We need a new lead toy for the autumn: a radio-controlled police car that stands up into a robot when the child presses one button or waves a hand about 150 mm in front of it. It's for children from six up, on indoor floors. The customer is a big retail chain that reopens terms with us every year. Plan on 100,000 a year for several seasons, and keep the bought-in items to common sizes that more than one supplier can deliver.

As a car it should be 320 to 400 mm long, at most 180 wide and 110 high. As a robot it has to fit the chain's shelf: at most 330 high, 290 wide and 260 deep. Keep it under 1 kg with the battery. I want at least 0.6 m/s on a hard floor, turning on the spot, and a change of form in 3 seconds or less, either way. It must stay put if it's switched off halfway. Kids will grab the arms and hold the thing down while it moves, so forcing it mustn't break it. It needs police lights, headlamps and music, with a way to switch off sound and hand sensing. Supply is 4.8 V, rechargeable from the USB lead that we pack with it, for 15 minutes of hard play. The 2.4 GHz remote is a separate job. It has to pass EN 71 and EN 62115, so the battery needs a tool to get at, and the fastener must stay with its cover.

We're a normal toy factory with moulding, a tool room, spraying, pad printing and assembly lines. Around us there are shops for sheet metal, die casting, turning, wire and springs, cold heading, rubber, extrusion, plating and circuit boards. Show me a layout that the line can build and a repairer can open.

---

**1. What the brief asks of the machine**

Two jobs set the layout: a drive that can spin on the spot, and a lift that raises the car's upper part in 3 s, holds anywhere and survives being forced. I budget 850 g, with about 340 g of it rising. Positions below are for the car form: y runs to the tail from the rear axle, z up from the floor.

**2. Four bodies that fold as a linkage**

The simplest robot is one rigid panel of cabin and nose, hinged at the tail. Its tip would stand at about 69 + 261 = 330 mm, on the height limit, with the bonnet pointing at the ceiling. Separate motors for chest, arms and head would each need leads across moving joints.

I choose a four-bar. The tail and rear wheels stay down as the base, the cabin becomes the back, a torso with legs rises in front, and the nose rides on both as the chest. Back and legs are 179 and 177 mm between pins, the chest 69 and the base 72. That is nearly a parallelogram, so while the back turns 87° the chest ends only 4° nose down. One motor moves it all.

**3. Arms and head that follow**

Each door and its front wheel make an arm. On a single hinge the door would end up facing forward. Two parallel links of 48 mm carry it 48 outward and 49 forward without turning it.

A cross pin on the back, 10 mm from the chest pivot, drives everything:
- It pushes two rods 14.3 mm, and each rod turns a 10 mm shoulder crank through 91°.
- Tension springs return the rods and hold the doors shut.
- It catches the head lever's heel and swings the head up 59.5° through a notch in the hood.

A sprung V-rib joins crank and link, so a forced arm slips and then finds its one groove again.

**4. Driving and spinning**

With the front tyres on the floor, spinning would drag them sideways: about 3.8 N × 0.6 × 190 mm = 430 N mm. The rear wheels give 2 × (20 N mm / 26 mm) × 65 mm = 100 N mm at rated torque. So the front tyres hang 3 mm clear, and two casters under the base carry the front.

Each rear wheel has a 130-size motor and three stages of 12 on 38 teeth, 31.8:1.
- Speed: 9,000 / 31.8 = 283 rpm on a 52 mm tyre, 0.77 m/s.
- Torque: 1.6 N mm × 31.8 × 0.73 efficiency = 37 N mm, against 20 rated.

**5. The lift: torque, holding and slipping**

Lifting torque at the start, with estimated masses for back, legs, and chest with arms: 9.81 × (0.105 × 96 + 0.070 × 88 + 0.165 × 178) = 450 N mm. The rod springs add about 100. The drive is rated at 700.

A plain spur train would let the robot sink when switched off. I use a one-start worm with a lead angle of atan(0.5/6) = 4.8°, which should hold with ordinary greased plastic. It turns a 40-tooth wheel, then 12:24, 12:30 and 12 on an 80-tooth sector, 1,333:1 in all.
- Time: 87° at 40°/s is 2.2 s.
- Power: 0.55 N m × 0.71 rad/s = 0.39 W. At an estimated 26% efficiency that is 1.5 W from a 3 W, 260-size motor.

The overload clutch sits after the worm, where a held robot can still slip it. A 7 N spring presses 30° dogs together. With about 6° more for friction they slip at 7 × tan 36° × 5.85 mm × 33.3 = 0.99 N m at the back. I allow up to 1.2. That puts 1.2 / 0.040 = 30 N on the sector's teeth, about 30 / (6 × 1 × 0.3) = 17 MPa in the mating pinion. Two leaf switches end the travel just before solid stops.

**6. Materials and processes at 100,000 a year**

- **Shells, frames and links:** injection-moulded ABS, mostly 1.7 mm thick. Shapes are drafted, and cross bores are made by side pins.
- **Gears:** moulded acetal and PA6 in turn, so no gear runs on its own material.
- **Rods, cranks, head lever, casters:** moulded acetal, because they slide ungreased or with little grease.
- **Lenses:** moulded PC. **Tyres:** pressed natural rubber, stretched over the wheels.
- **Pivots, axles and clutch shaft:** 24 pieces cold-headed from C10C wire, nickel-plated and, but for the clutch shaft, knurled where they grip. Turning would waste stock at over two million a year.
- **Springs:** coiled wire.
- **Armour and face:** ABS sprayed silver or blue. Rims are metallised.

**7. Power, boards and leads**

Four AA nickel cells, 4.8 V and 700 mAh, lie low in the base. The door has two hooks and one captive M3 screw. Ready-grooved captive screws aren't a common size, so a turning shop cuts the clip's groove into a plain M3 × 10. The main board, 108 × 32 mm, sits on the gear cover under the tail. A small board behind the grille holds the hand sensor and feeds the headlamps.

Nine thin leads pass close to the back pivot and run inside the back link. Five continue past the chest pivot in a loop of equal span in both forms, and a cable tie takes their pull off the solder joints.

Motors, cells, slide switches, thread-forming screws, dowels and washers are common sizes.

**8. Building it**

1. Fit speaker, slide switches, both travel trains, casters and lift train into the chassis. Motors and gears drop in from above; the casters go in from below.
2. Screw on gear cover, deck cover and main board.
3. Pin the sector into the back link, add flap, glazed cabin and light bar, pin the back to the base and fit the end switches.
4. Join the torso halves and cement the armour.
5. Build the chest frame with rods, links and cranks. Pin it to the torso, add splitter and grille, then pin the legs to the base.
6. Add the head, chest pin, crank pin, rod springs and arms.
7. Fit hood, tail, rear wheels, battery and door.

For repair, swing the arms open in the car form, undo four screws and lift off the tail. The board is then in reach.

**9. Check against the brief**

- Car 320–400 × 180 × 110: met, about 360 × 159 over the mirrors × 96.
- Robot 330 high, 290 wide, 260 deep: met, about 296, 255 and 235.
- Under 1 kg: not shown yet. The 850 g is a budget; the pieces' masses have to be added up from the model and a sample weighed.
- 0.6 m/s: met by calculation, 0.77.
- Turning on the spot: to be tested. Caster drag is estimated at 40 of the 100 N mm.
- Indoor floors: worked out for hard ones only. Rugs are to be tested; if the front tyres, just 3 mm up, or the battery door, 4.2 mm up, drag there, the front axles and the base must sit higher.
- Change within 3 s: met by calculation, 2.2 s each way.
- Staying put when switched off: to be tested with worn, greased gears.
- Surviving force: not met for a hard pull across an arm, as worked out below; clutch and shoulder slip to be tested.
- One button: planned as a radio command to the main board; the button comes with the remote, which is a separate job.
- Hand at 150 mm: to be tested.
- Lights, music and the off switch: provided for; the main board's circuit and program are still to be designed.
- 15 minutes: 0.7 Ah / 2.5 A = 17 min at the supply's limit, to be tested on aged cells.
- USB charging: provided for through the pack's plug; the charger in the lead is still to be designed. The pack must be unplugged behind its screwed door, as there is no charge socket.
- Tool access and captive fastener: met. The door's screw needs a screwdriver, and its 6 mm clip can't pass the 3.2 mm hole.
- EN 71 and EN 62115: missed as long as the cabin's seam can pinch, as worked out below; the rest is to be tested, with the arms as the known risk.
- Common bought parts: missed for the small leaf switches; the rest are common sizes. Common lever microswitches must replace them; the switches' room on the gear cover and the sector's peg that trips them have to be worked out.
- Autumn launch, 100,000 a year for several seasons: the processes suit the number, but cavities, mould life and dates need a tooling plan.

Faults to cure, and points I accept or must watch:
- The seam between cabin and tail can pinch. It lies 28 mm from the pivot, so the clutch allows 1.2 / 0.028 = 43 N there. Along the seam and back past the pivot, the tail must be soft rubber that gives way to a finger caught by cabin or back link; how far it gives and how hard it pinches have to be tested.
- The shoulder pins carry the toy by one arm. A 70 N pull at the door's skin, 81 mm out, puts 70 × 81 / 2 = 2,800 N mm on each pin and 6 × 2,800 / (3 × 8.3²) = 81 MPa on its ABS hole, with 2,800 / 2.65 = 1,060 MPa of bending in the pin itself. I expect both to fail. The pins must be thicker and sit in deeper, ribbed bosses, and the sprung cranks on two of them must grow to suit; frame, links and wrists have to be worked out for the same pull.
- In the car form the driven tyres carry only a third of the weight, which limits grip.
- The crank pin has no shoulder, so a fixture must set its depth.

None of these changes is in the model below yet. I hold its release until the seam and the shoulders are cured; the switches hold up only the moulds of gear cover and sector.

design.py (build123d, millimetres) builds the pieces and their assembly, and ends with product, the parts list, where each made piece names the folder of its shop programs. Its other words: bodies: what moves as one, the first standing still; joins: how the copies of a body hold; joints: a tree, each at 0 in the pose drawn; stops: copies that meet at the end of a range; loops: pins that close a linkage; couples: gears, screws, belts and cables; followers: pushed along until they touch; rolls: how it runs on the floor; springs: their two ends; cables: drawn only; order: each copy with the way it comes from, and how far; show: about six seconds of the product at work; along: threaded on before the wire is fixed; yearly: how many are made in a year; spec: the ratings, loads, sizes and flows of such a product; drives: what moves each axis. Part 1 of 4:

FILE: design.py
"""Radio-controlled police car that rises into a robot. Body pieces are drawn where they lie in the car form
x to the left, y to the tail, z up, origin on the floor under the rear axle."""

import cmath
import math
from functools import cache

from build123d import *


# ---------------------------------------------------------------- mouldings and fasteners
WALL, DRAFT, GAP, LEAD_IN = 1.7, 1, 0.6, 0.3  # of all mouldings
PIN, PIN_RUN, PIN_GRIP = 3, 3.2, 2.95  # steel pins, and their running and tight bores
PIN_HEAD, PIN_HEAD_H, PIN_STEP = 5, 1, 3.6  # the heads, and the thick part of stepped shafts
PIN_POINT = (0.5, 1.2)  # a pin's point finds bores that are 0.5 out of line
THIN_PIN, THIN_RUN, THIN_GRIP = 2, 2.15, 1.95  # the casters' pins, and their bores
DOG_SLOPE = 30  # the flanks of all overload dogs, from the clutch's face
SCREW, PILOT, SCREW_HOLE, BOSS = 2.6, 2.1, 2.9, 5.6  # thread-forming screws
SMALL_SCREW, SMALL_PILOT, SMALL_HOLE, SMALL_BOSS = 2, 1.6, 2.3, 4.4  # at boards and small parts
PEG, PEG_HOLE = 3, 3.1  # moulded pegs, and the holes in which they are cemented
SHAFT, SHAFT_GRIP = 2, 1.95  # the motors' shafts
LED_D = 3  # T-1 lamp

# ---------------------------------------------------------------- axes: (y, z) of the pins that run across
TYRE_D, TYRE_W, TYRE_X = 52, 21, 55
REAR_AXLE, FRONT_AXLE = (0, 26), (-190, 29)  # the front tyres stay 3 clear of the floor, so that the car can spin
BACK_PIVOT, CHEST_PIVOT, TORSO_PIVOT, FOOT_PIVOT = (-14, 69), (-192, 49), (-256, 22), (-80, 39)  # the four-bar of base, back, chest and legs
LIFT = 87  # from the car form to the robot form
HEAD_SWING = 59.5  # from its stop in the chest to upright
CRANK, CRANK_START = 10, 135  # the cross pin on the back link, seen from the chest pivot
LINK = 48  # the shoulder links, pin to pin
DRIVE_LINK_AT, GUIDE_LINK_AT = (40, -210), (47.5, -217)  # (x, y) of the shoulder pins

# ---------------------------------------------------------------- skins
# A row is y, the height of the centre line, (x, z) of each crease from the centre outward, and x at the foot.
NOSE = [
    (-284, 29.5, (8, 29.2), (28, 26), (49, 21), (58, 15), 60),
    (-265, 41, (11, 40.5), (35, 36.5), (51, 33), (61, 27), 63),
    (-247, 50.5, (14.5, 50), (42, 44), (53, 46), (65, 37), 67),
    (-230, 57, (17, 56), (44, 51), (56, 54.5), (69, 45), 71),
    (-210, 63, (19, 62), (45, 58), (58, 60), (72, 50), 74),
    (-190, 66, (20, 65), (47, 62), (60, 63), (73, 53), 75.5),
    (-178, 67, (20, 66), (48, 63), (61, 63.5), (73.5, 53), 75.5),
]
NOSE_BULGE = (-0.02, 0, 0.09, 0)  # how far each panel stands out of its chord, in chords
DOOR = [
    (-230, 62, (56, 54.5), (69, 45), (70, 32), (70.6, 21), 71),
    (-210, 67, (58, 60), (72, 50), (73, 33), (73.7, 21), 74),
    (-190, 70, (60, 63), (73, 53), (74.5, 34), (75.5, 21), 76),
    (-170, 70, (63, 63), (74, 52), (75, 34), (76, 21), 77),
    (-150, 69, (65, 61.5), (74.5, 53), (72.5, 33), (74, 21), 76.5),
    (-120, 69, (64, 62), (73, 56), (70, 35), (73, 22), 76),
    (-90, 72, (60, 65), (69, 58), (68, 38), (72, 22), 75.5),
    (-60, 75, (56, 68), (64, 60), (63, 40), (69, 22), 74),
]
DOOR_BULGE = (0.07, 0.01, -0.02, 0)
CABIN = [
    (-214, 59.8, (64, 49), (67, 43), 68),
    (-185, 71.2, (59.5, 62.8), (66, 52), 67),
    (-160, 78.5, (52, 73.5), (63.5, 57), 65),
    (-130, 83.5, (44, 80.5), (61.5, 60), 63),
    (-100, 85, (41, 82), (58.5, 62), 61),
    (-70, 84, (40, 81), (54.5, 65), 58),
    (-34, 80.5, (37, 78), (50, 64), 54),
]
CABIN_BULGE = (0.04, 0)
TAIL = [
    (-108, 86.6, (42, 83.5), (64.5, 58), (69, 27), (72.3, 24), (74.5, 18), 75),
    (-72, 85.6, (41, 82.5), (61.5, 60), (64, 31), (72, 27), (75, 19), 75.5),
    (-52, 84, (39.5, 81), (55, 63), (59, 44), (68, 43), (75.5, 30), 76.5),
    (-34, 82, (37, 79), (51, 64), (54, 55), (64, 55), (75.5, 42), 77),
    (-10, 78.5, (32, 76.5), (44, 66), (47, 61), (60, 62), (75, 51), 77),
    (18, 73.5, (24, 72), (37, 66), (41, 62.5), (59, 63.5), (74, 53), 76.5),
    (45, 67, (11, 66), (20, 63), (25, 61), (58, 61.5), (71, 49), 74),
    (70, 61, (5, 60.5), (10, 58.5), (15, 57), (56, 57), (67, 42), 70),
]
TAIL_BULGE = (0.03, 0, 0, 0.08, 0)
SKIN_FOOT = 6

# ---------------------------------------------------------------- seams and openings, left half
NOSE_PLAN, NOSE_LEAN = [(0, -287), (13, -284), (50, -261.5), (70, -252), (125, -200), (125, -150), (0, -150)], 22  # at z = 8
COWL = [(0, -207.5), (16, -207.5, 40), (42, -198.5, 60), (59.5, -184.5)]
CABIN_EDGE, CABIN_SILL = [(59.4, -166, 60), (62, -137, 150), (58, -98, 200), (53.6, -66)], 57.5
ROOF_END, ROOF_STEP_X, ROOF_STEP_Y, ROOF_GAP = -39.2, 39, -55.5, 1.2
WINDSCREEN = [*COWL[:-1], (55.4, -187.3, 1.5), (48.4, -157, 150), (41.2, -125.8, 2), (18, -130, 90)]
SIDE_WINDOW = [(57, -176), (52.6, -153, 120), (45, -108, 90), (44.5, -61.5, 1), (53.6, -68), *CABIN_EDGE[2:0:-1], (59.4, -166, 60), (59.4, -175.5)]
WINDOW_SLOPE, WINDOW_FACE = 50, [(-175.5, 14), (-152, 22.3, 100), (-130, 25.8), (-108, 31, 80), (-62, 29.2), (-68.5, 17.5), (-98, 12.3, 200), (-135, 7.8, 100), (-160, 10.8), (-175.5, 11.8)]  # seen square on
PANE, PANE_GAP, PANE_SEAT = 1.2, 0.12, 1.3  # glued into the cabin
FENDER_SEAM = [(60.3, -150), (60.3, -196, 10), (63.5, -202, 20), (67, -215, 30), (68, -223.7, 2), (90, -224)]
DOOR_SEAM = [(-80, 80), (-78, 60), (-87, 55), (-97, 42), (-101, 26), (-104, 6)]  # (y, z), like the arches
FRONT_ARCH = [(-216.5, 6), (-219, 38.5, 24), (-201.5, 57, 20), (-176, 57, 14), (-162, 36.5, 20), (-162.5, 6)]
REAR_ARCH = [(-29, 6), (-28.3, 36, 22), (-12, 55, 20), (19, 55.5, 7), (28.5, 35, 20), (29, 16)]
SILL_Z, NOSE_SILL_Z = 12.5, 17
FLAP_EDGE = [(0, -242.5), (10, -242.5), (14.2, -237.5), (14.2, -200)]
GRILLE_X, GRILLE_EDGE, GRILLE_SCREW = 47.5, [(0, -273), (22, -264.5), (47.2, -248.6)], (35.5, 27)
HOOD_VENT = [(19, -241), (26, -234.5), (46, -221.5), (55, -199), (26, -215), (19, -212)]
LAMP, LAMP_SILL = [(64.5, -215, 0.6), (58, -225), (50.6, -240), (49.4, -256), (57.5, -252), (57.3, -239), (62.6, -233), (64.8, -226)], 28.5
LAMP_AT = (56, -238)
INTAKE = [(55, -36), (61, -35), (54.5, -8), (51.5, 14), (52, 50), (14, 57), (23, 42), (41.5, 18), (47.5, -10)]
FENDER_STUD, STUD_TOP = [(54.5, 10), (60, 12), (60.5, 22), (54.5, 21)], 66.5  # the intake's black stud on the rear fender
PANEL_DEPTH, SPINE_X = 0.5, 11.5  # the sunk panels, and the half width of those along the centre line
NOSE_PANEL, ROOF_PANELS, DECK_PANELS = (-270, -244), [(-78, -48), (-46, -41)], [(-39, -26), (-24, -6), (-4, 22)]  # from y to y
QUARTER_SCOOP = [(42.5, -52), (41.5, -31), (48.5, -32.5), (52.5, -52)]
DOOR_PANEL = [(-162, 51.5, 6), (-156.5, 44, 20), (-148, 21.5, 2), (-103, 22.5), (-99.5, 41), (-90, 53), (-143, 49), (-157, 49.5)]  # between arch, sill and waist
INTAKE_POSTS = [(58.5, -4), (57.5, 31)]
TAIL_PLAN = [(0, 66), (48, 66), (71, 62), (90, 40), (90, -120), (0, -120)]  # the rear face
TAIL_SCREWS, TAIL_SEAT = [(62, -47), (60.5, 42)], 36
WING_X, WING_TABS = 63.5, [(63.5, 50.5), (0, 55)]
BAR_Y, BAR_X, BAR_DEPTH, BAR_TOP = -96, 27, 19, 90
BAR_LAMP_X, BAR_SCREW_Y = 16.5, 5
MIRROR_AT, MIRROR_PEG = (-150.7, 55), 4.4  # a square peg is cemented into the door

# ---------------------------------------------------------------- base
FLOOR, CASE_SPLIT, CASE_TOP, BEARING_WALL = 6, 26, 41.5, 3.2  # chassis and gear cover meet at the shafts
CHASSIS = [(0, 60), (50, 60), (66, 53), (66, 30), (53.9, 28), (53.9, -28), (70, -31), (70, -60), (67, -70), (67, -92), (65.6, -98), (65.6, -142.3), (55.3, -152.6), (40.7, -152.6), (33, -145), (0, -145)]  # left half in plan
DECK_END, DECK_TOP = -77, 22.7  # the deck on which the legs stand
BAY_X, BAY_FRONT, BAY_REAR, PLUG_ROOM = 29.6, -133.6, -81.4, (-44, -116)  # battery bay, and the corner of the room for its plug
DOOR_T, HOOK_X, HOOK_W, HOOK_T, HOOK_LIP = 1.8, 20, 14, 2.2, 2.4  # the battery door and its two hooks
BAY_SCREW_Y, BAY_SCREW_SEAT, INSERT_Z, DOOR_BOSS = -139.6, 7, 13, 9.2  # its captive M3 screw, sunk in a boss, runs into a brass insert
PACK = (58, 51, 14.5)  # four AA cells side by side
CASTER_AT, CASTER_TRAIL, CASTER_ROOM = (48, -135), 8, 31.6  # two swivel casters carry the front of the base
ROLLER_D, ROLLER_W, FORK_X, FORK_Z = 14, 5, (2.7, 4.6), (14.6, 17)  # their rollers, and the forks' legs and bridge
CASTER_HUB, CASTER_SEAT = (12, 18), 32  # the fork's hub, and the top of the tower in which its pin turns
TRAVEL_MODULE, TRAVEL_PINION, TRAVEL_WHEEL = 0.5, 12, 38  # three like stages to each rear wheel
TRAVEL_STEP = TRAVEL_MODULE * (TRAVEL_PINION + TRAVEL_WHEEL) / 2
TRAVEL_RATIO = (TRAVEL_WHEEL / TRAVEL_PINION) ** 3
TRAVEL_MOTOR_X, TRAVEL_GEARS_X, TRAVEL_HUB, TRAVEL_DOWEL = 34, 37.5, 12.8, 2
CASE_X, CASE_FRONT, CASE_REAR = 53.7, -13, 50.5  # travel gear case
SECTOR_MODULE, SECTOR_TEETH, SECTOR_WIDTH, SECTOR_MESH = 1, 80, 6, 249.2  # last stage of the lift
LIFT_MODULE, LIFT_PINION, OUTPUT_WHEEL, MIDDLE_WHEEL = 0.8, 12, 30, 24  # its two middle stages
WORM_MODULE, WORM_D, WORM_WHEEL, WORM_WHEEL_W, WORM_X, WORM_TURNS = 0.5, 6, 40, 2.8, 31, 6  # its self-locking first stage
LIFT_RATIO = WORM_WHEEL * MIDDLE_WHEEL * OUTPUT_WHEEL * SECTOR_TEETH / LIFT_PINION**3
MOTOR_RPM = 9000  # under load
SHIFT = 0.3  # pinions are shifted outward, wheels inward
LIFT_CASE_X, LIFT_CASE_FRONT, LIFT_CASE_STEP = (-8.2, 17.7, 48.5), -72.5, -52  # lift gear case
LIFT_MOTOR_D, LIFT_MOTOR_FLATS, LIFT_MOTOR_L, LIFT_MOTOR_Y, CLUTCH_Z = 24.2, 18.3, 27, -48, 33  # 260-size motor with a flat-sided can
CLUTCH_SHAFT_X = (-7, 47)
COVER_SCREWS, COVER_SEAT = [(20, 8), (-20, 8), (0, 40), (2, -64.6)], 24
GOOSENECK_X, GOOSENECK_R, SPOKE_ANGLE = (25.8, 29.8), (28.7, 36), 253  # the back link's arms, which curl under the tail
PUSH_PINS = [(-49, 64), (-67, 64)]  # they key the sector to the back link
TRIP_R, TRIP_D, TRIP_X = 24, 4.4, 9.6  # the peg that lifts the leaves of the end switches
END_SWITCH, SWITCH_Y, SWITCH_SEAT = (6, 5, 4), 30.5, 50.8  # a leaf switch's block, and its screw's place from the back pivot
LEAF, LEAF_Z = (3, 15.5, 0.15), 1.6  # its long leaf, and how high that lies in the block
CONTACT_REACH, CONTACT_GAP = 9, 0.4  # its short leaf, and the air between the two
GUARD = [(-61, 41), (-60.6, 58.5, 3), (-44, 58.5, 3), (-37, 41)]  # cheeks that keep fingers from where the sector's teeth enter the cover
AXLE_X, AXLE_GEAR_Z = 33.9, 7.8  # under the rear axle's head, and the start of its gear's hub in the train
FOOT_LUG_X, LINK_SILL = (36, 39), 49  # in the car form the back link lies on these lugs
HOOK_R, STOP_Y, STOP_TOP = 44.3, -19.5, 27.5  # in the robot form the sector's hook meets a block in the chassis
SPEAKER_D, SPEAKER_H, SPEAKER_AT, SPEAKER_SCREWS = 28, 5, (-34, -53), 17.2
SLIDE_SWITCHES, SLIDE_SEAT, SLIDE_SCREWS = [(-41, -24), (-20, -24)], 13, 7.5  # power, and sound with sensor
DECK_SCREWS = [(-14, -69), (-52, -36)]
LEAD_NOTCH = (22, 33, 13, 18)  # for the motors' leads
SOCKETS = {"speaker": -48, "supply": -37.5, "blue": -31, "right motor": -24.5, "sound": -18, "chest": -10.5, "ends": 9, "red": 17.2, "left motor": 25, "lift motor": 32.5}  # x on the main board
BOARD, BOARD_AT, BOARD_Z, BOARD_SCREW_X, BOARD_T = (108, 32), (0, 41), 44.5, 26, 1.6  # main board

# ---------------------------------------------------------------- back, chest, torso and arms
LINK_PLAN = [(0, -204), (20.2, -204), (20.2, -174), (38.5, -156), (38.5, -82), (30.1, -71), (30.1, -8), (0, -8)]
WEB_TOP, LINK_WALL, TONGUE_TOP = 76.3, 2.4, 60.8  # the back link's channel
ROOF_SCREWS, FLAP_SCREW = [(24, -118), (24, -78)], (7, -181)
LEAD_HOOKS, HOOK_FOOT, PLUG_HOLE = (-124, -108), WEB_TOP - 4.6, 6  # hooks for the chest's leads, and the holes that pass the light bar's plugs
FRAME_Z, FRAME_TOP, WELL_X, WELL_FRONT = 35, 37, (15, 17.2), -240  # chest frame, with the well for the head
WALL_NOSE = (-258, 39.5)  # the well's side walls run on to here, over the lugs of the torso pin
HOOD_SCREW, ROD_POST, ROD_X, ROD_TOP = (42.5, -231), (28.5, -227), (22, 35.5), 40.2
OVERTRAVEL = 0.7  # a spring draws each rod this much past the crank pin, until the arm lies on its stop
ROD_HORN, FRAME_HORN, HORN_D, FRAME_HORN_W = (23.8, -212, 51.5), (20.3, -243.6, 43), 2.2, 3  # where that spring is hooked
SHUT_STOP, OPEN_STOP = (51.95, -213), (57, -220.1)  # the frame's edge under the shut arm, and the block that the open one meets
LINK_Z, LINK_EYE, SHOULDER_FOOT, PIN_FLOOR = (37.2, 46), 6.4, 27.5, 28.7  # the shoulder pins are pressed to the floor of their holes
WRIST_Z, LUG_T = {"guide": (37.2, 48.5), "drive": (30.7, 42)}, 4.6  # the links' forks and the lugs in them; the drive link dips under the cabin's edge
CRANK_EYE, CRANK_Z, CRANK_DOG, SHOULDER_SPRING = 8, (46.05, 48.5), 0.6, 5.5  # a sprung crank on each drive link lets a forced arm slip
LINK_PIN, LINK_RUN, LINK_GRIP = 2.5, 2.7, 2.46  # the pins at the wrists, and their bores
SENSOR_BOARD, SENSOR_Y, SENSOR_Z, SENSOR_EYE = (23, 12), -261, 31.5, (6, 0.3)  # gesture sensor behind the grille
HARNESS_HOLES, LAMP_HOLES = [(-10.2 + 1.6 * k, -4.4) for k in range(5)], [(10.2, 4.4), (10.2, 2.6)]  # on the sensor board
TIE_AT, TIE_SPAN, TIE_W, TIE_T = (-8, -251), 5, 2.5, 1  # a cable tie through two slots in the frame takes the pull off the board's solder joints
HEAD_AT, HEAD_R, NECK_Z, BROW_Z, CROWN_Z, FACE_Y = (0, -213), 13, 56, 68.5, 86, -219
WHEELHOUSE_X, WHEELHOUSE_R, FLANGE_X, DOOR_SCREWS = 52, 29.4, 61, [(-151, 28), (-140, 42)]
LEG_LENGTH = math.dist(FOOT_PIVOT, TORSO_PIVOT)
# Torso and armour are drawn upright: y up from the foot pin, z forward.
TORSO = [(0, 169), (22, 169), (32.4, 159.2), (33, 147), (24, 131), (35, 122), (35, 102), (35, 94), (35, 73), (39.5, 70), (39.5, 48), (35.3, 40), (35.3, -3.6), (12.5, -3.6), (12.5, 70), (6, 69), (0, 69)]
TORSO_FRONT, TORSO_SPLIT, TORSO_LUG_X = 3, -6, (12.2, 14.8)
STUD_AT = (12, 121)
TORSO_SCREWS = [(24, 22), (-24, 22), (0, 90)]
BODY_PEGS, CHEST_PEGS, KNEE_PEGS, SHIN_PEGS = [(14, 109), (17, 143)], [(28, 151), (24.5, 157)], [(20.5, 77), (31, 83)], [(22, 40), (22, 61)]
SLIDE_THROW = 3.5  # travel of the slide switches


# ================================================================ shapes that many pieces share
def outline(points, plane=Plane.XY):
    """A closed wire through (u, v) corners; a third number rounds that corner."""
    spots, corners = [Vector(p[0], p[1]) for p in points], []
    for k, p in enumerate(points):
        here, back, on = spots[k], (spots[k - 1] - spots[k]).normalized(), (spots[(k + 1) % len(spots)] - spots[k]).normalized()
        half, r = math.radians(back.get_angle(on)) / 2, p[2] if len(p) > 2 else 0
        corners.append([here + back * (r / math.tan(half)), here + (back + on).normalized() * (r / math.sin(half) - r), here + on * (r / math.tan(half))] if r else [here])
    corners, edges = [[plane.from_local_coords(v) for v in c] for c in corners], []
    for c, following in zip(corners, corners[1:] + corners[:1]):
        if len(c) > 1:
            edges.append(Edge.make_three_point_arc(*c))
        edges.append(Edge.make_line(c[-1], following[0]))
    return Wire(edges)


def inset(points, by):
    """The same corners, with every side moved inward."""
    spots = [complex(p[0], p[1]) for p in points]
    way = math.copysign(1, sum((a.conjugate() * b).imag for a, b in zip(spots, spots[1:] + spots[:1])))
    moved = []
    for k, p in enumerate(points):
        a, b = spots[k] - spots[k - 1], spots[(k + 1) % len(spots)] - spots[k]
        a, b = a / abs(a), b / abs(b)
        spot = spots[k] + 1j * way * by * (a + b) / (1 + (a.conjugate() * b).real)
        radius = [max(p[2] - by * math.copysign(1, way * (a.conjugate() * b).imag), 0.2)] if len(p) > 2 else []
        moved.append((spot.real, spot.imag, *radius))
    return moved


def both(half):
    """A whole outline from its left half."""
    return [*half, *((-p[0], *p[1:]) for p in reversed(half) if p[0])]


def oblong(u0, u1, v0, v1, r=0):
    return [(u, v, r) if r else (u, v) for u, v in ((u0, v0), (u1, v0), (u1, v1), (u0, v1))]


def polar(centre, r, angle):
    return (centre[0] + r * math.cos(math.radians(angle)), centre[1] + r * math.sin(math.radians(angle)))


ACROSS, ALONG = Plane.YZ, Plane((0, 0, 0), x_dir=(1, 0, 0), z_dir=(0, -1, 0))  # (y, z) along x; (x, z) along -y


def sketch(points, at=0, plane=Plane.XY):
    return Face(outline(points, plane.offset(at)))


def profile(points):
    """The (r, z) section of a round piece."""
    return sketch(points, plane=Plane.XZ)


def prism(points, start, end, draft=0, plane=Plane.XY):
    """An outline drawn out from start to end; with draft it narrows toward the end."""
    if not draft:
        return Solid.extrude(sketch(points, start, plane), plane.z_dir * (end - start))
    narrow = inset(points, abs(end - start) * math.tan(math.radians(draft)))
    return Solid.make_loft([outline(points, plane.offset(start)), outline(narrow, plane.offset(end))], ruled=True)


def band(line, near, far):
    """The outline of a strip that runs with a left half line across the whole width."""
    whole = [*((-u, v) for u, v in line[:0:-1]), *line]
    return [*((u, v + near) for u, v in whole), *((u, v + far) for u, v in whole[::-1])]


def post(at, d, start, end, draft=0, plane=Plane.XY):
    """A round boss, peg or hole, d across at its start."""
    foot = Plane(plane.from_local_coords((at[0], at[1], start)), x_dir=plane.x_dir, z_dir=plane.z_dir * math.copysign(1, end - start))
    length = abs(end - start)
    return Solid.make_cone(d / 2, d / 2 - length * math.tan(math.radians(draft)), length, foot) if draft else Solid.make_cylinder(d / 2, length, foot)


def fin(side_view, x0, x1, root, tip):
    """An upright plate with a side profile; its faces lean in from the height of its root to that of its tip."""
    lean = abs(tip - root) * math.tan(math.radians(0.6)) * math.copysign(1, x1 - x0)
    beyond = (tip - root) * 0.1
    wedge = prism([(x0 - lean / 10, root - beyond), (x1 + lean / 10, root - beyond), (x1 - lean * 1.1, tip + beyond), (x0 + lean * 1.1, tip + beyond)], -400, 400, plane=ALONG)
    return common(prism(side_view, min(x0, x1) - 1, max(x0, x1) + 1, plane=ACROSS), wedge)


def common(shape, *others):
    for other in others:
        shape = Compound([solid for part in ShapeList([shape]).solids() for solid in (part.intersect(other) or ShapeList()).solids()])
    return shape


def less(shape, *others):
    return Compound(ShapeList([shape.cut(*others)]).solids())


def pair(*shapes):
    """Left-hand features with their right-hand twins."""
    return [twin for shape in shapes for twin in (shape, shape.mirror(Plane.YZ))]


def between(rows, y):
    """The numbers of a table of rows at y, on curves that never overshoot them."""
    rates = [[(v - u) / (b[0] - a[0]) for u, v in zip(a, b)] for a, b in zip(rows, rows[1:])]
    slopes = [rates[0], *([2 * p * q / (p + q) if p * q > 0 else 0 for p, q in zip(a, b)] for a, b in zip(rates, rates[1:])), rates[-1]]
    k = min(max(sum(r[0] <= y for r in rows) - 1, 0), len(rows) - 2)
    h = rows[k + 1][0] - rows[k][0]
    t = (y - rows[k][0]) / h
    return [(1 + 2 * t) * (1 - t) ** 2 * a + t * (1 - t) ** 2 * h * p + t * t * (3 - 2 * t) * b + t * t * (t - 1) * h * q for a, b, p, q in zip(rows[k], rows[k + 1], slopes[k], slopes[k + 1])]


def panels(rows, bulges, y):
    """Start, middle and end of each panel of the left half at y, as x + iz."""
    row = between([(r[0], r[1], *(v for crease in r[2:-1] for v in crease), r[-1], SKIN_FOOT) for r in rows], y)
    creases = [complex(x, z) for x, z in zip(row[2::2], row[3::2])]
    return [(-creases[0].conjugate(), 1j * row[1], creases[0]), *((a, (a + b) / 2 + 1j * bulge * (b - a), b) for a, b, bulge in zip(creases, creases[1:], bulges))]


def section(rows, bulges, y, depth):
    """The cross-section at y of the surface that lies depth under the skin."""
    sunk = []
    for now, before, after in zip(*(panels(rows, bulges, y + step) for step in (0, -3, 3))):
        a, m, b = now
        normals = [1j * way / abs(way) for way in (4 * m - 3 * a - b, b - a, 3 * b + a - 4 * m)]
        sunk.append([(p, n, depth * math.hypot(1, ((v - u) / 6 * n.conjugate()).real)) for p, n, u, v in zip(now, normals, before, after)])
    creases = []
    for (p, n, d), (_, o, e) in zip([s[2] for s in sunk], [s[0] for s in sunk[1:]]):
        turn = (n.conjugate() * o).imag
        creases.append(p - (d + e) / 2 * (n + o) / (1 + (n.conjugate() * o).real) - 1j * (n + o) / abs(n + o) * (e - d) * turn / (turn**2 + 0.1))
    creases.append(sunk[-1][2][0] - sunk[-1][2][2] - 1j * depth)
    spans = [(-creases[0].conjugate(), sunk[0][1][0] - 1j * sunk[0][1][2], creases[0])]
    for a, b, s in zip(creases, creases[1:], sunk[1:]):
        spans.append((a, (a + b) / 2 + s[1][1] * ((s[1][0] - s[1][1] * s[1][2] - (a + b) / 2) * s[1][1].conjugate()).real, b))
    spans = [tuple(-p.conjugate() for p in reversed(s)) for s in reversed(spans[1:])] + spans
    edges = [Edge.make_bezier(*((p.real, y, p.imag) for p in (a, 2 * m - (a + b) / 2, b))) for a, m, b in spans]
    return Wire([*edges, Edge.make_line(edges[-1] @ 1, edges[0] @ 0)])


@cache
def skin(name, depth=0):
    """The solid under one of the car's skins, or under the surface that lies depth below it."""
    rows, bulges, count = {"nose": (NOSE, NOSE_BULGE, 9), "door": (DOOR, DOOR_BULGE, 10), "cabin": (CABIN, CABIN_BULGE, 9), "tail": (TAIL, TAIL_BULGE, 13)}[name]
    first, last = rows[0][0] - depth / 4, rows[-1][0] + depth / 4
    return Solid.make_loft([section(rows, bulges, first + (last - first) * k / (count - 1), depth) for k in range(count)])


def hull(points):
    return ConvexPolyhedron(points, mode=Mode.PRIVATE).solid()


def cap(base, bevel, heights, foot=TORSO_FRONT):
    """A faceted plate: its outline on the foot, and a narrower crown with a height at each corner."""
    return hull([*((x, y, foot) for x, y in base), *((x, y, h) for (x, y), h in zip(inset(base, bevel), heights))])


def hollow(plate, foot=TORSO_FRONT, wall=1.5):
    """The room inside a faceted plate, open at its foot."""
    room = plate
    for face in plate.faces():
        if abs(face.center().Z - foot) > 0.01:
            room = room.split(Plane(face.center() - face.normal_at() * wall, z_dir=face.normal_at()), Keep.BOTTOM)
    return room


def gear(module, teeth, start, end, shift=0, backlash=0.15, helix=0):
    """Involute teeth of 20 degrees, the first on +x."""
    pitch, angle = module * teeth / 2, math.radians(20)
    base, tip, root = pitch * math.cos(angle), pitch + module * (1 + shift), pitch - module * (1.25 - shift)
    involute = lambda r: math.tan(a := math.acos(min(base / r, 1))) - a
    half = lambda r: (module * (math.pi / 2 + 2 * shift * math.tan(angle)) - backlash * module) / (2 * pitch) + involute(pitch) - involute(r)
    spot = lambda r, k, way: (r * math.cos(a := 2 * math.pi * k / teeth + way * half(r)), r * math.sin(a), start)
    radii, edges = (root, (root + tip) / 2, tip), []
    for k in range(teeth):
        edges += [Edge.make_three_point_arc(*(spot(r, k, -1) for r in radii)), Edge.make_line(spot(tip, k, -1), spot(tip, k, 1))]
        edges += [Edge.make_three_point_arc(*(spot(r, k, 1) for r in radii[::-1])), Edge.make_line(spot(root, k, 1), spot(root, k + 1, -1))]
    twist = math.degrees((end - start) / 2 * math.tan(math.radians(helix)) / pitch)
    if twist:
        return Solid.make_loft([Rot(0, 0, -twist) * Wire(edges), Pos(0, 0, end - start) * Rot(0, 0, twist) * Wire(edges)], ruled=True)
    return Solid.extrude(Face(Wire(edges)), (0, 0, end - start))


def well(at, seat):
    """Outside and inside of a screw well that rises from the floor."""
    return post(at, BOSS + 2 * WALL + 0.8, FLOOR + 1, seat, 0.7), [post(at, BOSS + 0.8, FLOOR - 1, seat - WALL, 0.7), post(at, SCREW_HOLE, seat - 2 * WALL, seat + 1)]


def hanging_boss(at, seat, under, d=BOSS):
    return common(post(at, d, seat, 100, -0.6), under)


def lead_in(at, d, mouth, inward, plane=Plane.XY):
    """The chamfer at the mouth of a bore."""
    way = math.copysign(1, inward)
    return post(at, d + 2 * LEAD_IN + 0.2, mouth - 0.1 * way, mouth + (LEAD_IN + 0.2) * way, 45, plane)


def bore(d, start, end):
    """A parallel bore on the z axis, chamfered at both ends."""
    return [post((0, 0), d, start - 1, end + 1), lead_in((0, 0), d, start, 1), lead_in((0, 0), d, end, -1)]


def side_pin(at, d, mouth, start=0):
    """The left half of a cross bore, with the chamfer at which its pin enters."""
    r, flare = d / 2, 2 * LEAD_IN
    return Solid.revolve(profile([(0, start), (r, start), (r, mouth - 0.4), (r + flare, mouth - 0.4 + flare), (r + flare, 100), (0, 100)]), 360, Axis.Z).moved(Location(Plane((0, *at), x_dir=(0, 1, 0), z_dir=(1, 0, 0))))


def cross_bores(bores):
    return [half for at, d, mouth in bores for half in (side_pin(at, d, mouth), post(at, d, 0, -100, plane=ACROSS))]


def sunk(plan, name, depth=PANEL_DEPTH):
    """A panel that is sunk into one of the skins from above."""
    return less(prism(plan, 30, 100), skin(name, depth))


def peg(at, root, tip):
    way = math.copysign(LEAD_IN, tip - root)
    return post(at, PEG, root, tip - way).fuse(post(at, PEG, tip - way, tip, 45))


def waisted(at, d, start, end, waist=None):
    """A long bore, made by two tapered core pins that meet at its waist."""
    return [*(post(at, d, (start + end) / 2 if waist is None else waist, z, -0.55) for z in (start - 1, end + 1)), lead_in(at, d + 0.1, start, 1), lead_in(at, d + 0.1, end, -1)]


def pilot(at, d, mouth, floor, plane=Plane.XY):
    """The cored hole for a thread-forming screw."""
    return post(at, d + 0.06, mouth + math.copysign(1, mouth - floor), floor, 0.55, plane).fuse(lead_in(at, d, mouth, floor - mouth, plane))


# ================================================================ where the moving parts stand
def turned(at, angle):
    return Pos(0, *at) * Rot(angle, 0, 0) * Pos(0, -at[0], -at[1])


def four_bar(lift):
    """With the back raised by lift: where the chest pin is, the chest's pitch and the slope of the legs."""
    back, chest, torso, foot = (complex(*p) for p in (BACK_PIVOT, CHEST_PIVOT, TORSO_PIVOT, FOOT_PIVOT))
    top = back + (chest - back) * cmath.rect(1, -math.radians(lift))
    coupler, span = abs(torso - chest), abs(foot - top)
    neck = top + (foot - top) / span * cmath.rect(coupler, -math.acos((coupler**2 + span**2 - LEG_LENGTH**2) / (2 * coupler * span)))
    return (top.real, top.imag), math.degrees(cmath.phase((neck - top) / (torso - chest))), math.degrees(cmath.phase(neck - foot)) % 360


TOP, PITCH, LEG_SLOPE = four_bar(LIFT)
OPENING = LIFT + PITCH  # between back and chest, and at each shoulder
CRANK_AT = polar(CHEST_PIVOT, CRANK, CRANK_START)
ROD_TRAVEL = polar(CHEST_PIVOT, CRANK, CRANK_START - OPENING)[0] - CRANK_AT[0]
SHOULDER_CRANK = polar(DRIVE_LINK_AT, CRANK, CRANK_START + 90)
OUTPUT_AT = polar(BACK_PIVOT, SECTOR_MODULE * (SECTOR_TEETH + LIFT_PINION) / 2, SECTOR_MESH)
MIDDLE_AT = polar(OUTPUT_AT, LIFT_MODULE * (OUTPUT_WHEEL + LIFT_PINION) / 2, 180)
CLUTCH_SLOPE = 180 - math.degrees(math.asin((CLUTCH_Z - MIDDLE_AT[1]) / (LIFT_MODULE * (MIDDLE_WHEEL + LIFT_PINION) / 2)))
CLUTCH_AT = polar(MIDDLE_AT, LIFT_MODULE * (MIDDLE_WHEEL + LIFT_PINION) / 2, CLUTCH_SLOPE)
WORM_Z = CLUTCH_Z - (WORM_MODULE * WORM_WHEEL + WORM_D) / 2
CROSS_BORES = {  # place, diameter and the x of the mouth
    "chassis": [(FOOT_PIVOT, PIN_GRIP, FOOT_LUG_X[1] - 0.3)],
    "gear cover": [(BACK_PIVOT, PIN_GRIP, GOOSENECK_X[0] - 0.5)],
    "back link": [(BACK_PIVOT, PIN_RUN, GOOSENECK_X[1]), *((at, PIN_GRIP, GOOSENECK_X[1]) for at in PUSH_PINS), *((at, PIN_GRIP, LINK_PLAN[1][0] - 0.2) for at in (CHEST_PIVOT, CRANK_AT))],
    "chest frame": [(CHEST_PIVOT, PIN_RUN, WELL_X[1] - 0.1), (TORSO_PIVOT, PIN_GRIP, TORSO_LUG_X[1] + 3.1)],
    "head lever": [(CHEST_PIVOT, PIN_RUN, WELL_X[0] - 0.4)],
    "torso": [((0, 0), PIN_RUN, 35.2), ((LEG_LENGTH, 0), PIN_RUN, TORSO_LUG_X[1] - 0.1)],
}
TRIP_AT = polar(BACK_PIVOT, TRIP_R, 270 + LIFT / 2)
SWITCH_AT = [(TRIP_X, BACK_PIVOT[0] + way * SWITCH_Y) for way in (1, -1)]
TO_TRIP = complex(SWITCH_AT[0][1] - END_SWITCH[1] / 2 - TRIP_AT[0], TRIP_AT[1] - SWITCH_SEAT - LEAF_Z)
LEAF_BEND = round(math.degrees(cmath.phase(TO_TRIP) + math.asin(TRIP_D / 2 / abs(TO_TRIP))), 1)  # 1.4 at the peg, of which the contacts close in the first 0.6
CONTACT_BEND = round(LEAF_BEND - math.degrees(CONTACT_GAP / CONTACT_REACH), 1)


# ================================================================ base: chassis, covers and battery door
def gear_case(depth=0):
    """The gear case in plan: travel gears behind, lift gears ahead."""
    inner, _, outer = LIFT_CASE_X
    return inset([(CASE_X, CASE_REAR), (-CASE_X, CASE_REAR), (-CASE_X, CASE_FRONT), (inner, CASE_FRONT), (inner, LIFT_CASE_FRONT), (outer, LIFT_CASE_FRONT), (outer, CASE_FRONT), (CASE_X, CASE_FRONT)], depth)


def bearing_walls():
    """Plans of the walls in which the shafts lie, with the height at which chassis and cover meet."""
    inner, middle, outer = LIFT_CASE_X
    travel = [oblong(way * x, way * (x + BEARING_WALL), CASE_FRONT + 0.4, CASE_REAR - 0.4) for way in (-1, 1) for x in (TRAVEL_MOTOR_X + 0.1, CASE_X - BEARING_WALL - 0.1)]
    lift = [oblong(x, x + BEARING_WALL, LIFT_CASE_STEP, CASE_FRONT + 1) for x in (inner + 0.1, middle - BEARING_WALL)]
    clutch = [oblong(x, x + BEARING_WALL, LIFT_CASE_FRONT + 0.4, LIFT_CASE_STEP + 0.6) for x in (inner + 0.1, outer - BEARING_WALL - 0.1)]
    return [*((plan, CASE_SPLIT) for plan in travel + lift), *((plan, CLUTCH_Z) for plan in clutch)]


def shaft_seats():
    z = REAR_AXLE[1]
    travel = [post(REAR_AXLE, PIN_STEP + 0.2, AXLE_X - 0.5, 40, plane=ACROSS), post(REAR_AXLE, PIN_RUN, 45, 60, plane=ACROSS), *(post((k * TRAVEL_STEP, z), TRAVEL_DOWEL + 0.06, 35.8, 52, plane=ACROSS) for k in (1, 2))]
    motor = [post((3 * TRAVEL_STEP, z), 6.15, 30, 40, plane=ACROSS), post((3 * TRAVEL_STEP, z), 10.15, 6, 10, plane=ACROSS)]
    lift = [post(at, PIN + 0.06, -7.3, 16.9, plane=ACROSS) for at in (OUTPUT_AT, MIDDLE_AT)]
    return [*pair(*travel, *motor), *lift, post(CLUTCH_AT, PIN_RUN, CLUTCH_SHAFT_X[0] - 0.15, CLUTCH_SHAFT_X[1] + 0.15, plane=ACROSS)]


def motor_ribs():
    """Plans of the ribs that take the travel motors' tails and flats."""
    y = 3 * TRAVEL_STEP
    return [oblong(way * 7, way * 8.85, y - 9, CASE_REAR - 0.4) for way in (-1, 1)], [oblong(way * 20, way * 21.5, y - 9, CASE_REAR - 0.4) for way in (-1, 1)]


def chassis_pockets():
    """What opens downward: the battery bay with room for plug, leads and door, the rooms in which the casters swing, and the cores between them."""
    (px, py), y, ceiling = PLUG_ROOM, CASTER_AT[1] + 12.5, DECK_TOP - WALL
    caster = less(post(CASTER_AT, CASTER_ROOM, FLOOR - 1, ceiling, 0.6), post(CASTER_AT, BOSS, CASTER_HUB[1] + 0.05, DECK_TOP, -DRAFT))
    bay = [(BAY_X, BAY_REAR), (px, BAY_REAR), (px, py), (-BAY_X, py), (-BAY_X, BAY_FRONT), (BAY_X, BAY_FRONT)]
    outer = [(63.6, y), (63.6, -97.3), (65, -91.3), (65, DECK_END - 2)]
    flank = lambda plan: less(prism(plan, FLOOR - 1, ceiling, 0.6), post(CASTER_AT, CASTER_ROOM + 3, FLOOR - 1, DECK_TOP, -0.6))
    left, right = (flank([(x, start), *outer, (x, DECK_END - 2)]) for x, start in ((BAY_X + 2, y - 2.5), (2 - px, y)))
    corner = flank(oblong(BAY_X + 2, -px - 4, y - 2.5, py - 1.8))
    front = prism(oblong(DOOR_BOSS / 2 + 2.2, BAY_X + 0.5, -143.2, BAY_FRONT - 1.8), FLOOR - 1, ceiling, 0.6)
    boss = prism(oblong(-DOOR_BOSS / 2 - 0.4, DOOR_BOSS / 2 + 0.4, -150, BAY_FRONT + 1), FLOOR - 1, INSERT_Z, DRAFT)
    hook = prism(oblong(HOOK_X - HOOK_W / 2 - 0.4, HOOK_X + HOOK_W / 2 + 0.4, BAY_REAR - 1, DECK_END + 0.6), FLOOR - 1, FLOOR + WALL + HOOK_T + 0.5, 0.6)
    leads = prism(oblong(-35, -30, BAY_REAR - 1, DECK_END + 0.6), FLOOR - 1, FLOOR + WALL + 4, 0.6)
    return [prism(bay, FLOOR - 1, ceiling, 0.6), boss, leads, *pair(caster, front, hook), left, right.mirror(Plane.YZ), corner.mirror(Plane.YZ)]


def motor_seat():
    """The cradle that holds the lift motor by its flats, open upward."""
    half, rear = LIFT_MOTOR_FLATS / 2, LIFT_MOTOR_Y + LIFT_MOTOR_L
    slot = prism([(WORM_X - half - 0.02, 5), (WORM_X + half + 0.02, 5), (WORM_X + half + 0.26, 30), (WORM_X - half - 0.26, 30)], -LIFT_MOTOR_Y, -rear, plane=ALONG)
    return common(slot, post((WORM_X, WORM_Z), LIFT_MOTOR_D + 0.1, -LIFT_MOTOR_Y + 1, -rear - 1, plane=ALONG).fuse(prism(oblong(15, 47, WORM_Z - 4, 31), -LIFT_MOTOR_Y + 1, -rear - 1, plane=ALONG)))


def axle_back():
    """The gusset behind a rear axle's head, which bears it when the wheel is pressed on."""
    face, z = AXLE_X - PIN_HEAD_H, REAR_AXLE[1]
    side_view = [(12, FLOOR + 1), (face + 2, FLOOR + 1), (face + 2, z - 3.4), (face - 0.12, z - 3.4), (face - 0.19, z + 2.8), (face - 4, z + 2.8)]
    return common(prism(side_view, -2, 2, plane=ALONG), prism(oblong(5, 40, -1.3, 1.3), FLOOR, z + 4, 0.55))


def screw_wells():
    return [(way * x, y, TAIL_SEAT) for way in (-1, 1) for x, y in TAIL_SCREWS] + [(x, y, COVER_SEAT) for x, y in COVER_SCREWS]


def make_chassis():
    plan, top, (fy, fz), (sx, sy) = both(CHASSIS[1:-1]), FLOOR + WALL, FOOT_PIVOT, SPEAKER_AT
    tray = [p for p in inset(plan, 2) if p[1] > DECK_END]
    half = len(tray) // 2
    tray[half:half] = [(way * tray[half - 1][0], DECK_END) for way in (1, -1)]
    wells = [well((x, y), seat) for x, y, seat in screw_wells()]
    tails, flats = motor_ribs()
    rear = LIFT_MOTOR_Y + LIFT_MOTOR_L
    lug = [(fy - 19, DECK_TOP - 0.5), (fy - 16, LINK_SILL - 0.03), (fy - 9.5, LINK_SILL - 0.03), (fy + 4.5, fz + 4, 4), (fy + 11, top - 0.5), (DECK_END - 0.6, top - 0.5), (DECK_END - 0.6, DECK_TOP - 0.5)]
    stop = [(STOP_Y - 3.4, top - 1), (STOP_Y - 3.2, STOP_TOP), (STOP_Y - 0.03, STOP_TOP), (STOP_Y + 0.17, top - 1)]
    cradles = [oblong(17, 47.5, y, y + WALL) for y in (LIFT_MOTOR_Y - WALL - 0.1, rear + 0.1, LIFT_MOTOR_Y + 5, rear - 7)]
    with BuildPart() as part:
        add(prism(plan, FLOOR, CASE_SPLIT, 0.6))
        add([prism(tray, top, CASE_SPLIT + 1, -0.6), prism(oblong(-80, 80, -160, DECK_END + 0.5), DECK_TOP, 30)], mode=Mode.SUBTRACT)
        add(less(prism(gear_case(), top - 1, CASE_SPLIT, 0.5), prism(gear_case(2), top - 2, CASE_SPLIT + 1, -0.5)))
        add([*(prism(wall, top - 1, height, 0.5) for wall, height in bearing_walls()), *(prism(rib, top - 1, CASE_SPLIT, 0.5) for rib in tails), *(prism(rib, top - 1, CASE_SPLIT - 7.55, 0.5) for rib in flats)])
        add([*(prism(rib, top - 1, height, 0.5) for rib, height in zip(cradles, (WORM_Z, WORM_Z, CASE_SPLIT - 0.3, CASE_SPLIT - 0.3))), *pair(axle_back())])
        add([motor_seat(), post((WORM_X, WORM_Z), 6.15, 53, 15, plane=ALONG), *shaft_seats()], mode=Mode.SUBTRACT)
        add(pair(fin(lug, *FOOT_LUG_X, top, LINK_SILL), post(CASTER_AT, BOSS + 1, DECK_TOP - 0.5, CASTER_SEAT, 2)))
        add([fin(stop, -4.7, 3.9, top, STOP_TOP), fin([(y, min(z, CASE_SPLIT - 0.5)) for y, z in stop], -6.5, 0, top, STOP_TOP), fin([(STOP_Y - 2, top - 1), (STOP_Y - 2, 23), (STOP_Y - 12, top - 1)], 1.8, 3.7, top, 23)])
        add([outside for outside, _ in wells])
        add(less(post(SPEAKER_AT, SPEAKER_D + 3, top - 1, top + 2.8), post(SPEAKER_AT, SPEAKER_D + 0.3, top, top + 4)))
        add([post((sx + way * SPEAKER_SCREWS, sy), SMALL_BOSS, top - 1, top + SPEAKER_H - 0.1, DRAFT) for way in (-1, 1)])
        add([post((x + way * SLIDE_SCREWS, y), SMALL_BOSS, top - 1, SLIDE_SEAT, DRAFT) for x, y in SLIDE_SWITCHES for way in (-1, 1)])
        add([post(at, BOSS, top - 1, CASE_SPLIT, 0.6) for at in DECK_SCREWS])
        add([pilot(at, PILOT, CASE_SPLIT, top + 1) for at in DECK_SCREWS], mode=Mode.SUBTRACT)
        add([*chassis_pockets(), *(hole for _, holes in wells for hole in holes)], mode=Mode.SUBTRACT)
        add([post((0, BAY_SCREW_Y), 4, INSERT_Z - 1, DECK_TOP - WALL), lead_in((0, BAY_SCREW_Y), 4, INSERT_Z, 1)], mode=Mode.SUBTRACT)
        add([prism(oblong(sx - half, sx + half, sy + y - 0.9, sy + y + 0.9, 0.8), FLOOR - 1, top + 1) for y, half in ((-8, 7), (-4, 10), (0, 11), (4, 10), (8, 7))], mode=Mode.SUBTRACT)
        add([*(pilot((sx + way * SPEAKER_SCREWS, sy), SMALL_PILOT, top + SPEAKER_H, FLOOR + 0.9) for way in (-1, 1)), *(pilot((x + way * SLIDE_SCREWS, y), SMALL_PILOT, SLIDE_SEAT, FLOOR + 0.9) for x, y in SLIDE_SWITCHES for way in (-1, 1))], mode=Mode.SUBTRACT)
        add([prism(oblong(x - 3.6, x + 3.6, y - 1.9, y + 1.9), FLOOR - 1, top + 1) for x, y in SLIDE_SWITCHES], mode=Mode.SUBTRACT)
        add([*cross_bores(CROSS_BORES["chassis"]), *pair(*waisted(CASTER_AT, THIN_RUN, CASTER_HUB[1] + 0.05, CASTER_SEAT))], mode=Mode.SUBTRACT)
    return part.part


def cover_body(depth=0):
    """The gear cover's outside, or the room in it: high over the gears, low over the lift motor."""
    inner, middle, outer = LIFT_CASE_X
    boxes = [(oblong(-CASE_X, CASE_X, CASE_FRONT, CASE_REAR), CASE_TOP), (oblong(inner, middle, LIFT_CASE_STEP - 5, CASE_FRONT + 5), CASE_TOP), (oblong(middle - 5, outer, LIFT_CASE_STEP - 5, CASE_FRONT + 5), WORM_Z + LIFT_MOTOR_D / 2 + 0.15 + WALL), (oblong(inner, outer, LIFT_CASE_FRONT, LIFT_MOTOR_Y + 1.5), CLUTCH_Z + 13)]
    first, *rest = (prism(inset(plan, depth + 0.17), CASE_SPLIT - depth, top - depth, 0.6) for plan, top in boxes)
    return first.fuse(*rest)


def switch_seat(at):
    """A post for an end switch, with a cheek that keeps it from turning."""
    (x, y), (width, depth, _) = at, END_SWITCH
    cheek = oblong(x + width / 2 - 0.06, x + width / 2 + 1.5, y - depth / 2, y + depth / 2)
    return [post(at, BOSS + 0.3, CASE_TOP - 0.5, SWITCH_SEAT, DRAFT), prism(oblong(x, x + width / 2 + 0.5, y - 0.9, y + 0.9), CASE_TOP - 0.5, SWITCH_SEAT, 0.6), prism(cheek, CASE_TOP - 0.5, SWITCH_SEAT + 2, 0.6)]


def cover_openings():
    """The sector's slot, and the recesses for the chassis' taller walls."""
    slot = prism(oblong(-SECTOR_WIDTH / 2 - 0.7, SECTOR_WIDTH / 2 + 0.7, LIFT_CASE_STEP + 1, 22), 20, 47, 0.55)
    return [slot, *(prism(inset(wall, -0.45), CASE_SPLIT - 1, height, 0.6) for wall, height in bearing_walls() if height > CASE_SPLIT)]


def make_gear_cover():
    (y, z), (tails, flats), roof = BACK_PIVOT, motor_ribs(), CASE_TOP - 1
    tower = [(y - 4.6, CASE_SPLIT + 6.6), (y - 4.1, z + 4, 3.8), (y + 3.5, z + 4, 3.8), (y + 18, CASE_TOP - 0.5), (CASE_FRONT + 1, CASE_TOP - 0.5), (CASE_FRONT + 1, CASE_SPLIT + 6.6)]
    buttress = [(y - 4.6, CASE_SPLIT), *tower[1:5], (CASE_FRONT + 1, CASE_SPLIT)]
    x0, x1 = GOOSENECK_X[0] - 3.4, GOOSENECK_X[0] - 0.1
    with BuildPart() as part:
        add(cover_body())
        add(cover_body(WALL), mode=Mode.SUBTRACT)
        add([common(prism(inset(wall, 0.15), height, 50, -0.5), cover_body(0.6)) for wall, height in bearing_walls()])
        add([*(prism(inset(rib, 0.15), CASE_SPLIT, roof, -0.5) for rib in tails), *(prism(inset(rib, 0.1), CASE_SPLIT + 7.55, roof, -0.5) for rib in flats)])
        add([fin(tower, x0, x1, CASE_SPLIT + 6, z + 4), fin(buttress, -x0, -x1, CASE_SPLIT + 6, z + 4), fin([(y - 16, roof), *tower[1:4]], -SECTOR_WIDTH / 2 - 0.5, -SECTOR_WIDTH / 2 - 3.8, roof, z + 4)])
        add([*(feature for at in SWITCH_AT for feature in switch_seat(at)), *pair(post((BOARD_SCREW_X, BOARD_AT[1]), SMALL_BOSS, roof - 2, BOARD_Z))])
        add([post(at, BOSS, COVER_SEAT, CASE_TOP - 0.5 + 4.5 * (at[1] < LIFT_CASE_STEP), -0.6) for at in COVER_SCREWS])
        add([less(guard, cover_body(0.8)) for guard in (*pair(fin(GUARD, SECTOR_WIDTH / 2 + 0.7, SECTOR_WIDTH / 2 + 2.4, CASE_TOP, 59)), prism(oblong(-4.5, 4.5, LIFT_CASE_STEP - 0.8, LIFT_CASE_STEP + 0.9), roof, 48, 0.6))])
        add([*shaft_seats(), *cross_bores(CROSS_BORES["gear cover"]), *(pilot(at, PILOT, COVER_SEAT, roof - 1 + 4 * (at[1] < LIFT_CASE_STEP)) for at in COVER_SCREWS), *pair(pilot((BOARD_SCREW_X, BOARD_AT[1]), SMALL_PILOT, BOARD_Z, roof - 1.2))], mode=Mode.SUBTRACT)
        add(cover_openings(), mode=Mode.SUBTRACT)
        add([*pair(prism(oblong(*LEAD_NOTCH, 1.5), roof - 2, 50)), *(pilot(at, SMALL_PILOT, SWITCH_SEAT, CASE_TOP + 1) for at in SWITCH_AT)], mode=Mode.SUBTRACT)
    return part.part

def make_deck_cover():
    """Over the speaker, the slide switches and their leads."""
    inner, rear, front, (lug_in, lug_out) = LIFT_CASE_X[0] - 0.2, CASE_FRONT - 0.2, DECK_END + 0.8, FOOT_LUG_X
    plan = [(inner, front), (inner, rear), (-16, rear), (-16, -21.5, 2), (-42, -21.5, 2), (-42, rear), (-53.5, rear), (-53.5, -28.3), (-66, -31, 2), (-66, -40.5), (-56, -41, 4), (-56, -53, 4), (-66, -53.5), (-66, front, 2),
            (-lug_out - 0.4, front), (-lug_out - 0.4, -70), (-lug_in + 0.4, -70), (-lug_in + 0.4, front)]
    with BuildPart() as part:
        extrude(sketch(plan, CASE_SPLIT), WALL, dir=(0, 0, 1))
        add([post(at, SCREW_HOLE, 20, 30) for at in DECK_SCREWS], mode=Mode.SUBTRACT)
    return part.part


def make_battery_door():
    """It closes the bay, the plug's room and its own hooks' windows."""
    (px, py), low, top, edge, at = PLUG_ROOM, FLOOR - DOOR_T, FLOOR + WALL + 0.1, DECK_END + 0.4, (0, BAY_SCREW_Y)
    plan = [(BAY_X + 1.4, edge), (px - 1.4, edge), (px - 1.4, py - 1.4), (-BAY_X - 1.4, py - 1.4), (-BAY_X - 1.4, BAY_FRONT - 1.4), (-14, BAY_FRONT - 1.4), (-8, -144.8), (8, -144.8), (14, BAY_FRONT - 1.4), (BAY_X + 1.4, BAY_FRONT - 1.4)]
    hook = [(edge - HOOK_T - 0.1, FLOOR - 0.5), (edge - HOOK_T, top + HOOK_T), (edge + HOOK_LIP - 0.1, top + HOOK_T), (edge + HOOK_LIP, top + 0.5), (edge + HOOK_LIP - 0.5, top), (edge + 0.05, top), (edge, FLOOR - 0.5)]
    clip_room = [(-3.15, BAY_SCREW_Y - 6), (3.15, BAY_SCREW_Y - 6), (3.15, BAY_SCREW_Y + 3.15, 3), (-3.15, BAY_SCREW_Y + 3.15, 3)]
    with BuildPart() as part:
        add(prism([(x, y, 2) for x, y in plan], low, FLOOR))
        add([*pair(fin(hook, HOOK_X - HOOK_W / 2, HOOK_X + HOOK_W / 2, FLOOR, top + HOOK_T)), post(at, DOOR_BOSS, FLOOR - 0.5, INSERT_Z, DRAFT)])
        add([post(at, 6.2, low - 1, BAY_SCREW_SEAT, DRAFT), post(at, 3.2, low, INSERT_Z)], mode=Mode.SUBTRACT)
        add(prism(clip_room, BAY_SCREW_SEAT + WALL, INSERT_Z + 1, -DRAFT), mode=Mode.SUBTRACT)  # an E-clip keeps the screw in the door
        add([prism(oblong(-8, 8, y, y + 1), low - 1, low + 0.4) for y in (-128, -125, -122)], mode=Mode.SUBTRACT)
    return part.part


def make_speaker_clamp():
    with BuildPart() as part:
        with BuildSketch():
            SlotCenterToCenter(2 * SPEAKER_SCREWS, 5)
            Circle(11)
            Circle(7, mode=Mode.SUBTRACT)
            with GridLocations(2 * SPEAKER_SCREWS, 0, 2, 1):
                Circle(SMALL_HOLE / 2, mode=Mode.SUBTRACT)
        extrude(amount=WALL)
    return part.part


def make_caster_fork():
    """About its swivel, with the roller trailing toward +y. Its load bears on a narrow greased ring."""
    (inner, outer), (under, top), (low, high), axle = FORK_X, FORK_Z, CASTER_HUB, (CASTER_TRAIL, ROLLER_D / 2)
    leg = [(-1, under + 0.5), (CASTER_TRAIL - 2.2, axle[1] - 2.7, 2.4), (CASTER_TRAIL + 2.7, axle[1] - 2.7, 2.4), (CASTER_TRAIL + 2.9, under + 0.5)]
    with BuildPart() as part:
        extrude(sketch(oblong(-outer, outer, -3, CASTER_TRAIL + 3.3, 0.3), under), top - under)
        revolve(profile([(0, low), (2, low), (2.1, under + 0.5), (2.5, top), (1.7, high), (0, high)]), Axis.Z)
        add(pair(fin(leg, inner, outer - 0.1, under, 2)))
        add([post((0, 0), THIN_GRIP, low - 1, high + 1), lead_in((0, 0), THIN_GRIP, high, -1), post(axle, THIN_RUN, -10, 10, plane=ACROSS)], mode=Mode.SUBTRACT)
    return part.part


def make_roller():
    r, half = ROLLER_D / 2, ROLLER_W / 2
    with BuildPart() as part:
        revolve(profile([(0, -half), (r - 0.5, -half, 0.5), (r, 0), (r - 0.5, half, 0.5), (0, half)]), Axis.Z)
        add([*bore(THIN_GRIP, -half, half), *(less(post((0, 0), ROLLER_D - 4, way * (half + 0.5), way * 1, 3), post((0, 0), 4.6, way * (half + 1), 0, -3)) for way in (-1, 1))], mode=Mode.SUBTRACT)
    return part.part


# ================================================================ gears, along +z
def cluster(module, wheel, wheel_z, pinion_module, pinion_z, hub, hub_z, bore):
    with BuildPart() as part:
        add([gear(module, wheel, *wheel_z, -SHIFT), gear(pinion_module, LIFT_PINION, *pinion_z, SHIFT)])
        add([post((0, 0), hub, sum(wheel_z) / 2, end, DRAFT) for end in hub_z if not min(*wheel_z, *pinion_z) <= end <= max(*wheel_z, *pinion_z)])
        add(waisted((0, 0), bore, *hub_z), mode=Mode.SUBTRACT)
    return part.part


def make_motor_pinion():
    with BuildPart() as part:
        add(gear(TRAVEL_MODULE, TRAVEL_PINION, 0, 4, SHIFT))
        add(bore(SHAFT_GRIP, 0, 4), mode=Mode.SUBTRACT)
    return part.part


def make_first_gear():
    return cluster(TRAVEL_MODULE, TRAVEL_WHEEL, (0.5, 3), TRAVEL_MODULE, (3, 7.6), 4.3, (0, TRAVEL_HUB), TRAVEL_DOWEL + 0.12)


def make_second_gear():
    return cluster(TRAVEL_MODULE, TRAVEL_WHEEL, (4.8, 7.3), TRAVEL_MODULE, (7.3, 12.2), 4.3, (0, TRAVEL_HUB), TRAVEL_DOWEL + 0.12)


def make_axle_gear():
    with BuildPart() as part:
        add([gear(TRAVEL_MODULE, TRAVEL_WHEEL, 8.8, 11.8, -SHIFT), post((0, 0), 7, AXLE_GEAR_Z, TRAVEL_HUB)])
        add(bore(PIN_GRIP, AXLE_GEAR_Z, TRAVEL_HUB), mode=Mode.SUBTRACT)
    return part.part


def make_output_gear():
    return cluster(LIFT_MODULE, OUTPUT_WHEEL, (4.2, 8), SECTOR_MODULE, (-3.4, 4.2), 6, (-4.7, 14.3), PIN + 0.15)


def make_middle_gear():
    return cluster(LIFT_MODULE, MIDDLE_WHEEL, (9.5, 13.3), LIFT_MODULE, (3.8, 9.5), 6, (-4.7, 14.3), PIN + 0.15)


DOGS, DOG_R, DOG_H, DOG_FACE = 6, (4.8, 6.9), 0.7, WORM_X - WORM_WHEEL_W / 2  # the overload clutch
CUP_X, RING_T, RING_KEYS, KEY_W, KEY_L = (16, 26.2), 2.4, 3, 3, 4  # the pinion's cup, in whose slots the dog ring slides
CLUTCH_SPRING, COLLAR_X = DOG_FACE - RING_T - CUP_X[0], DOG_FACE + 5.7
LEAD_ANGLE = math.degrees(math.atan(WORM_MODULE / WORM_D))


def dogs(grow=0):
    """The clutch's sloped teeth."""
    half = 0.15 + grow + (DOG_H + 0.3 + grow) / math.tan(math.radians(DOG_SLOPE))
    tooth = prism([(-half, DOG_FACE - 0.3), (half, DOG_FACE - 0.3), (0.15 + grow, DOG_FACE + DOG_H + grow), (-0.15 - grow, DOG_FACE + DOG_H + grow)], DOG_R[0] + 0.1 - 5 * grow, DOG_R[1] - 0.4 + 5 * grow, plane=ACROSS)
    return [tooth.rotate(Axis.Z, 360 * k / DOGS) for k in range(DOGS)]


def key_slots():
    slot = prism(oblong(-DOG_R[1] - 1, 1 - DOG_R[0], -KEY_W / 2 - 0.12, KEY_W / 2 + 0.12), CUP_X[1] - KEY_L - 0.2, CUP_X[1] + 1, -0.55)
    return [slot.rotate(Axis.Z, 360 * k / RING_KEYS) for k in range(RING_KEYS)]


def make_clutch_pinion():
    (inner, outer), (floor, rim) = DOG_R, CUP_X
    with BuildPart() as part:
        add(gear(LIFT_MODULE, LIFT_PINION, 9, 14, SHIFT))
        revolve(profile([(0, 14), (outer - 0.3, 14), (outer, rim), (inner, rim), (inner - 0.3, floor), (0, floor)]), Axis.Z)
        add([*bore(PIN_GRIP, 9, floor), *key_slots()], mode=Mode.SUBTRACT)
    return part.part
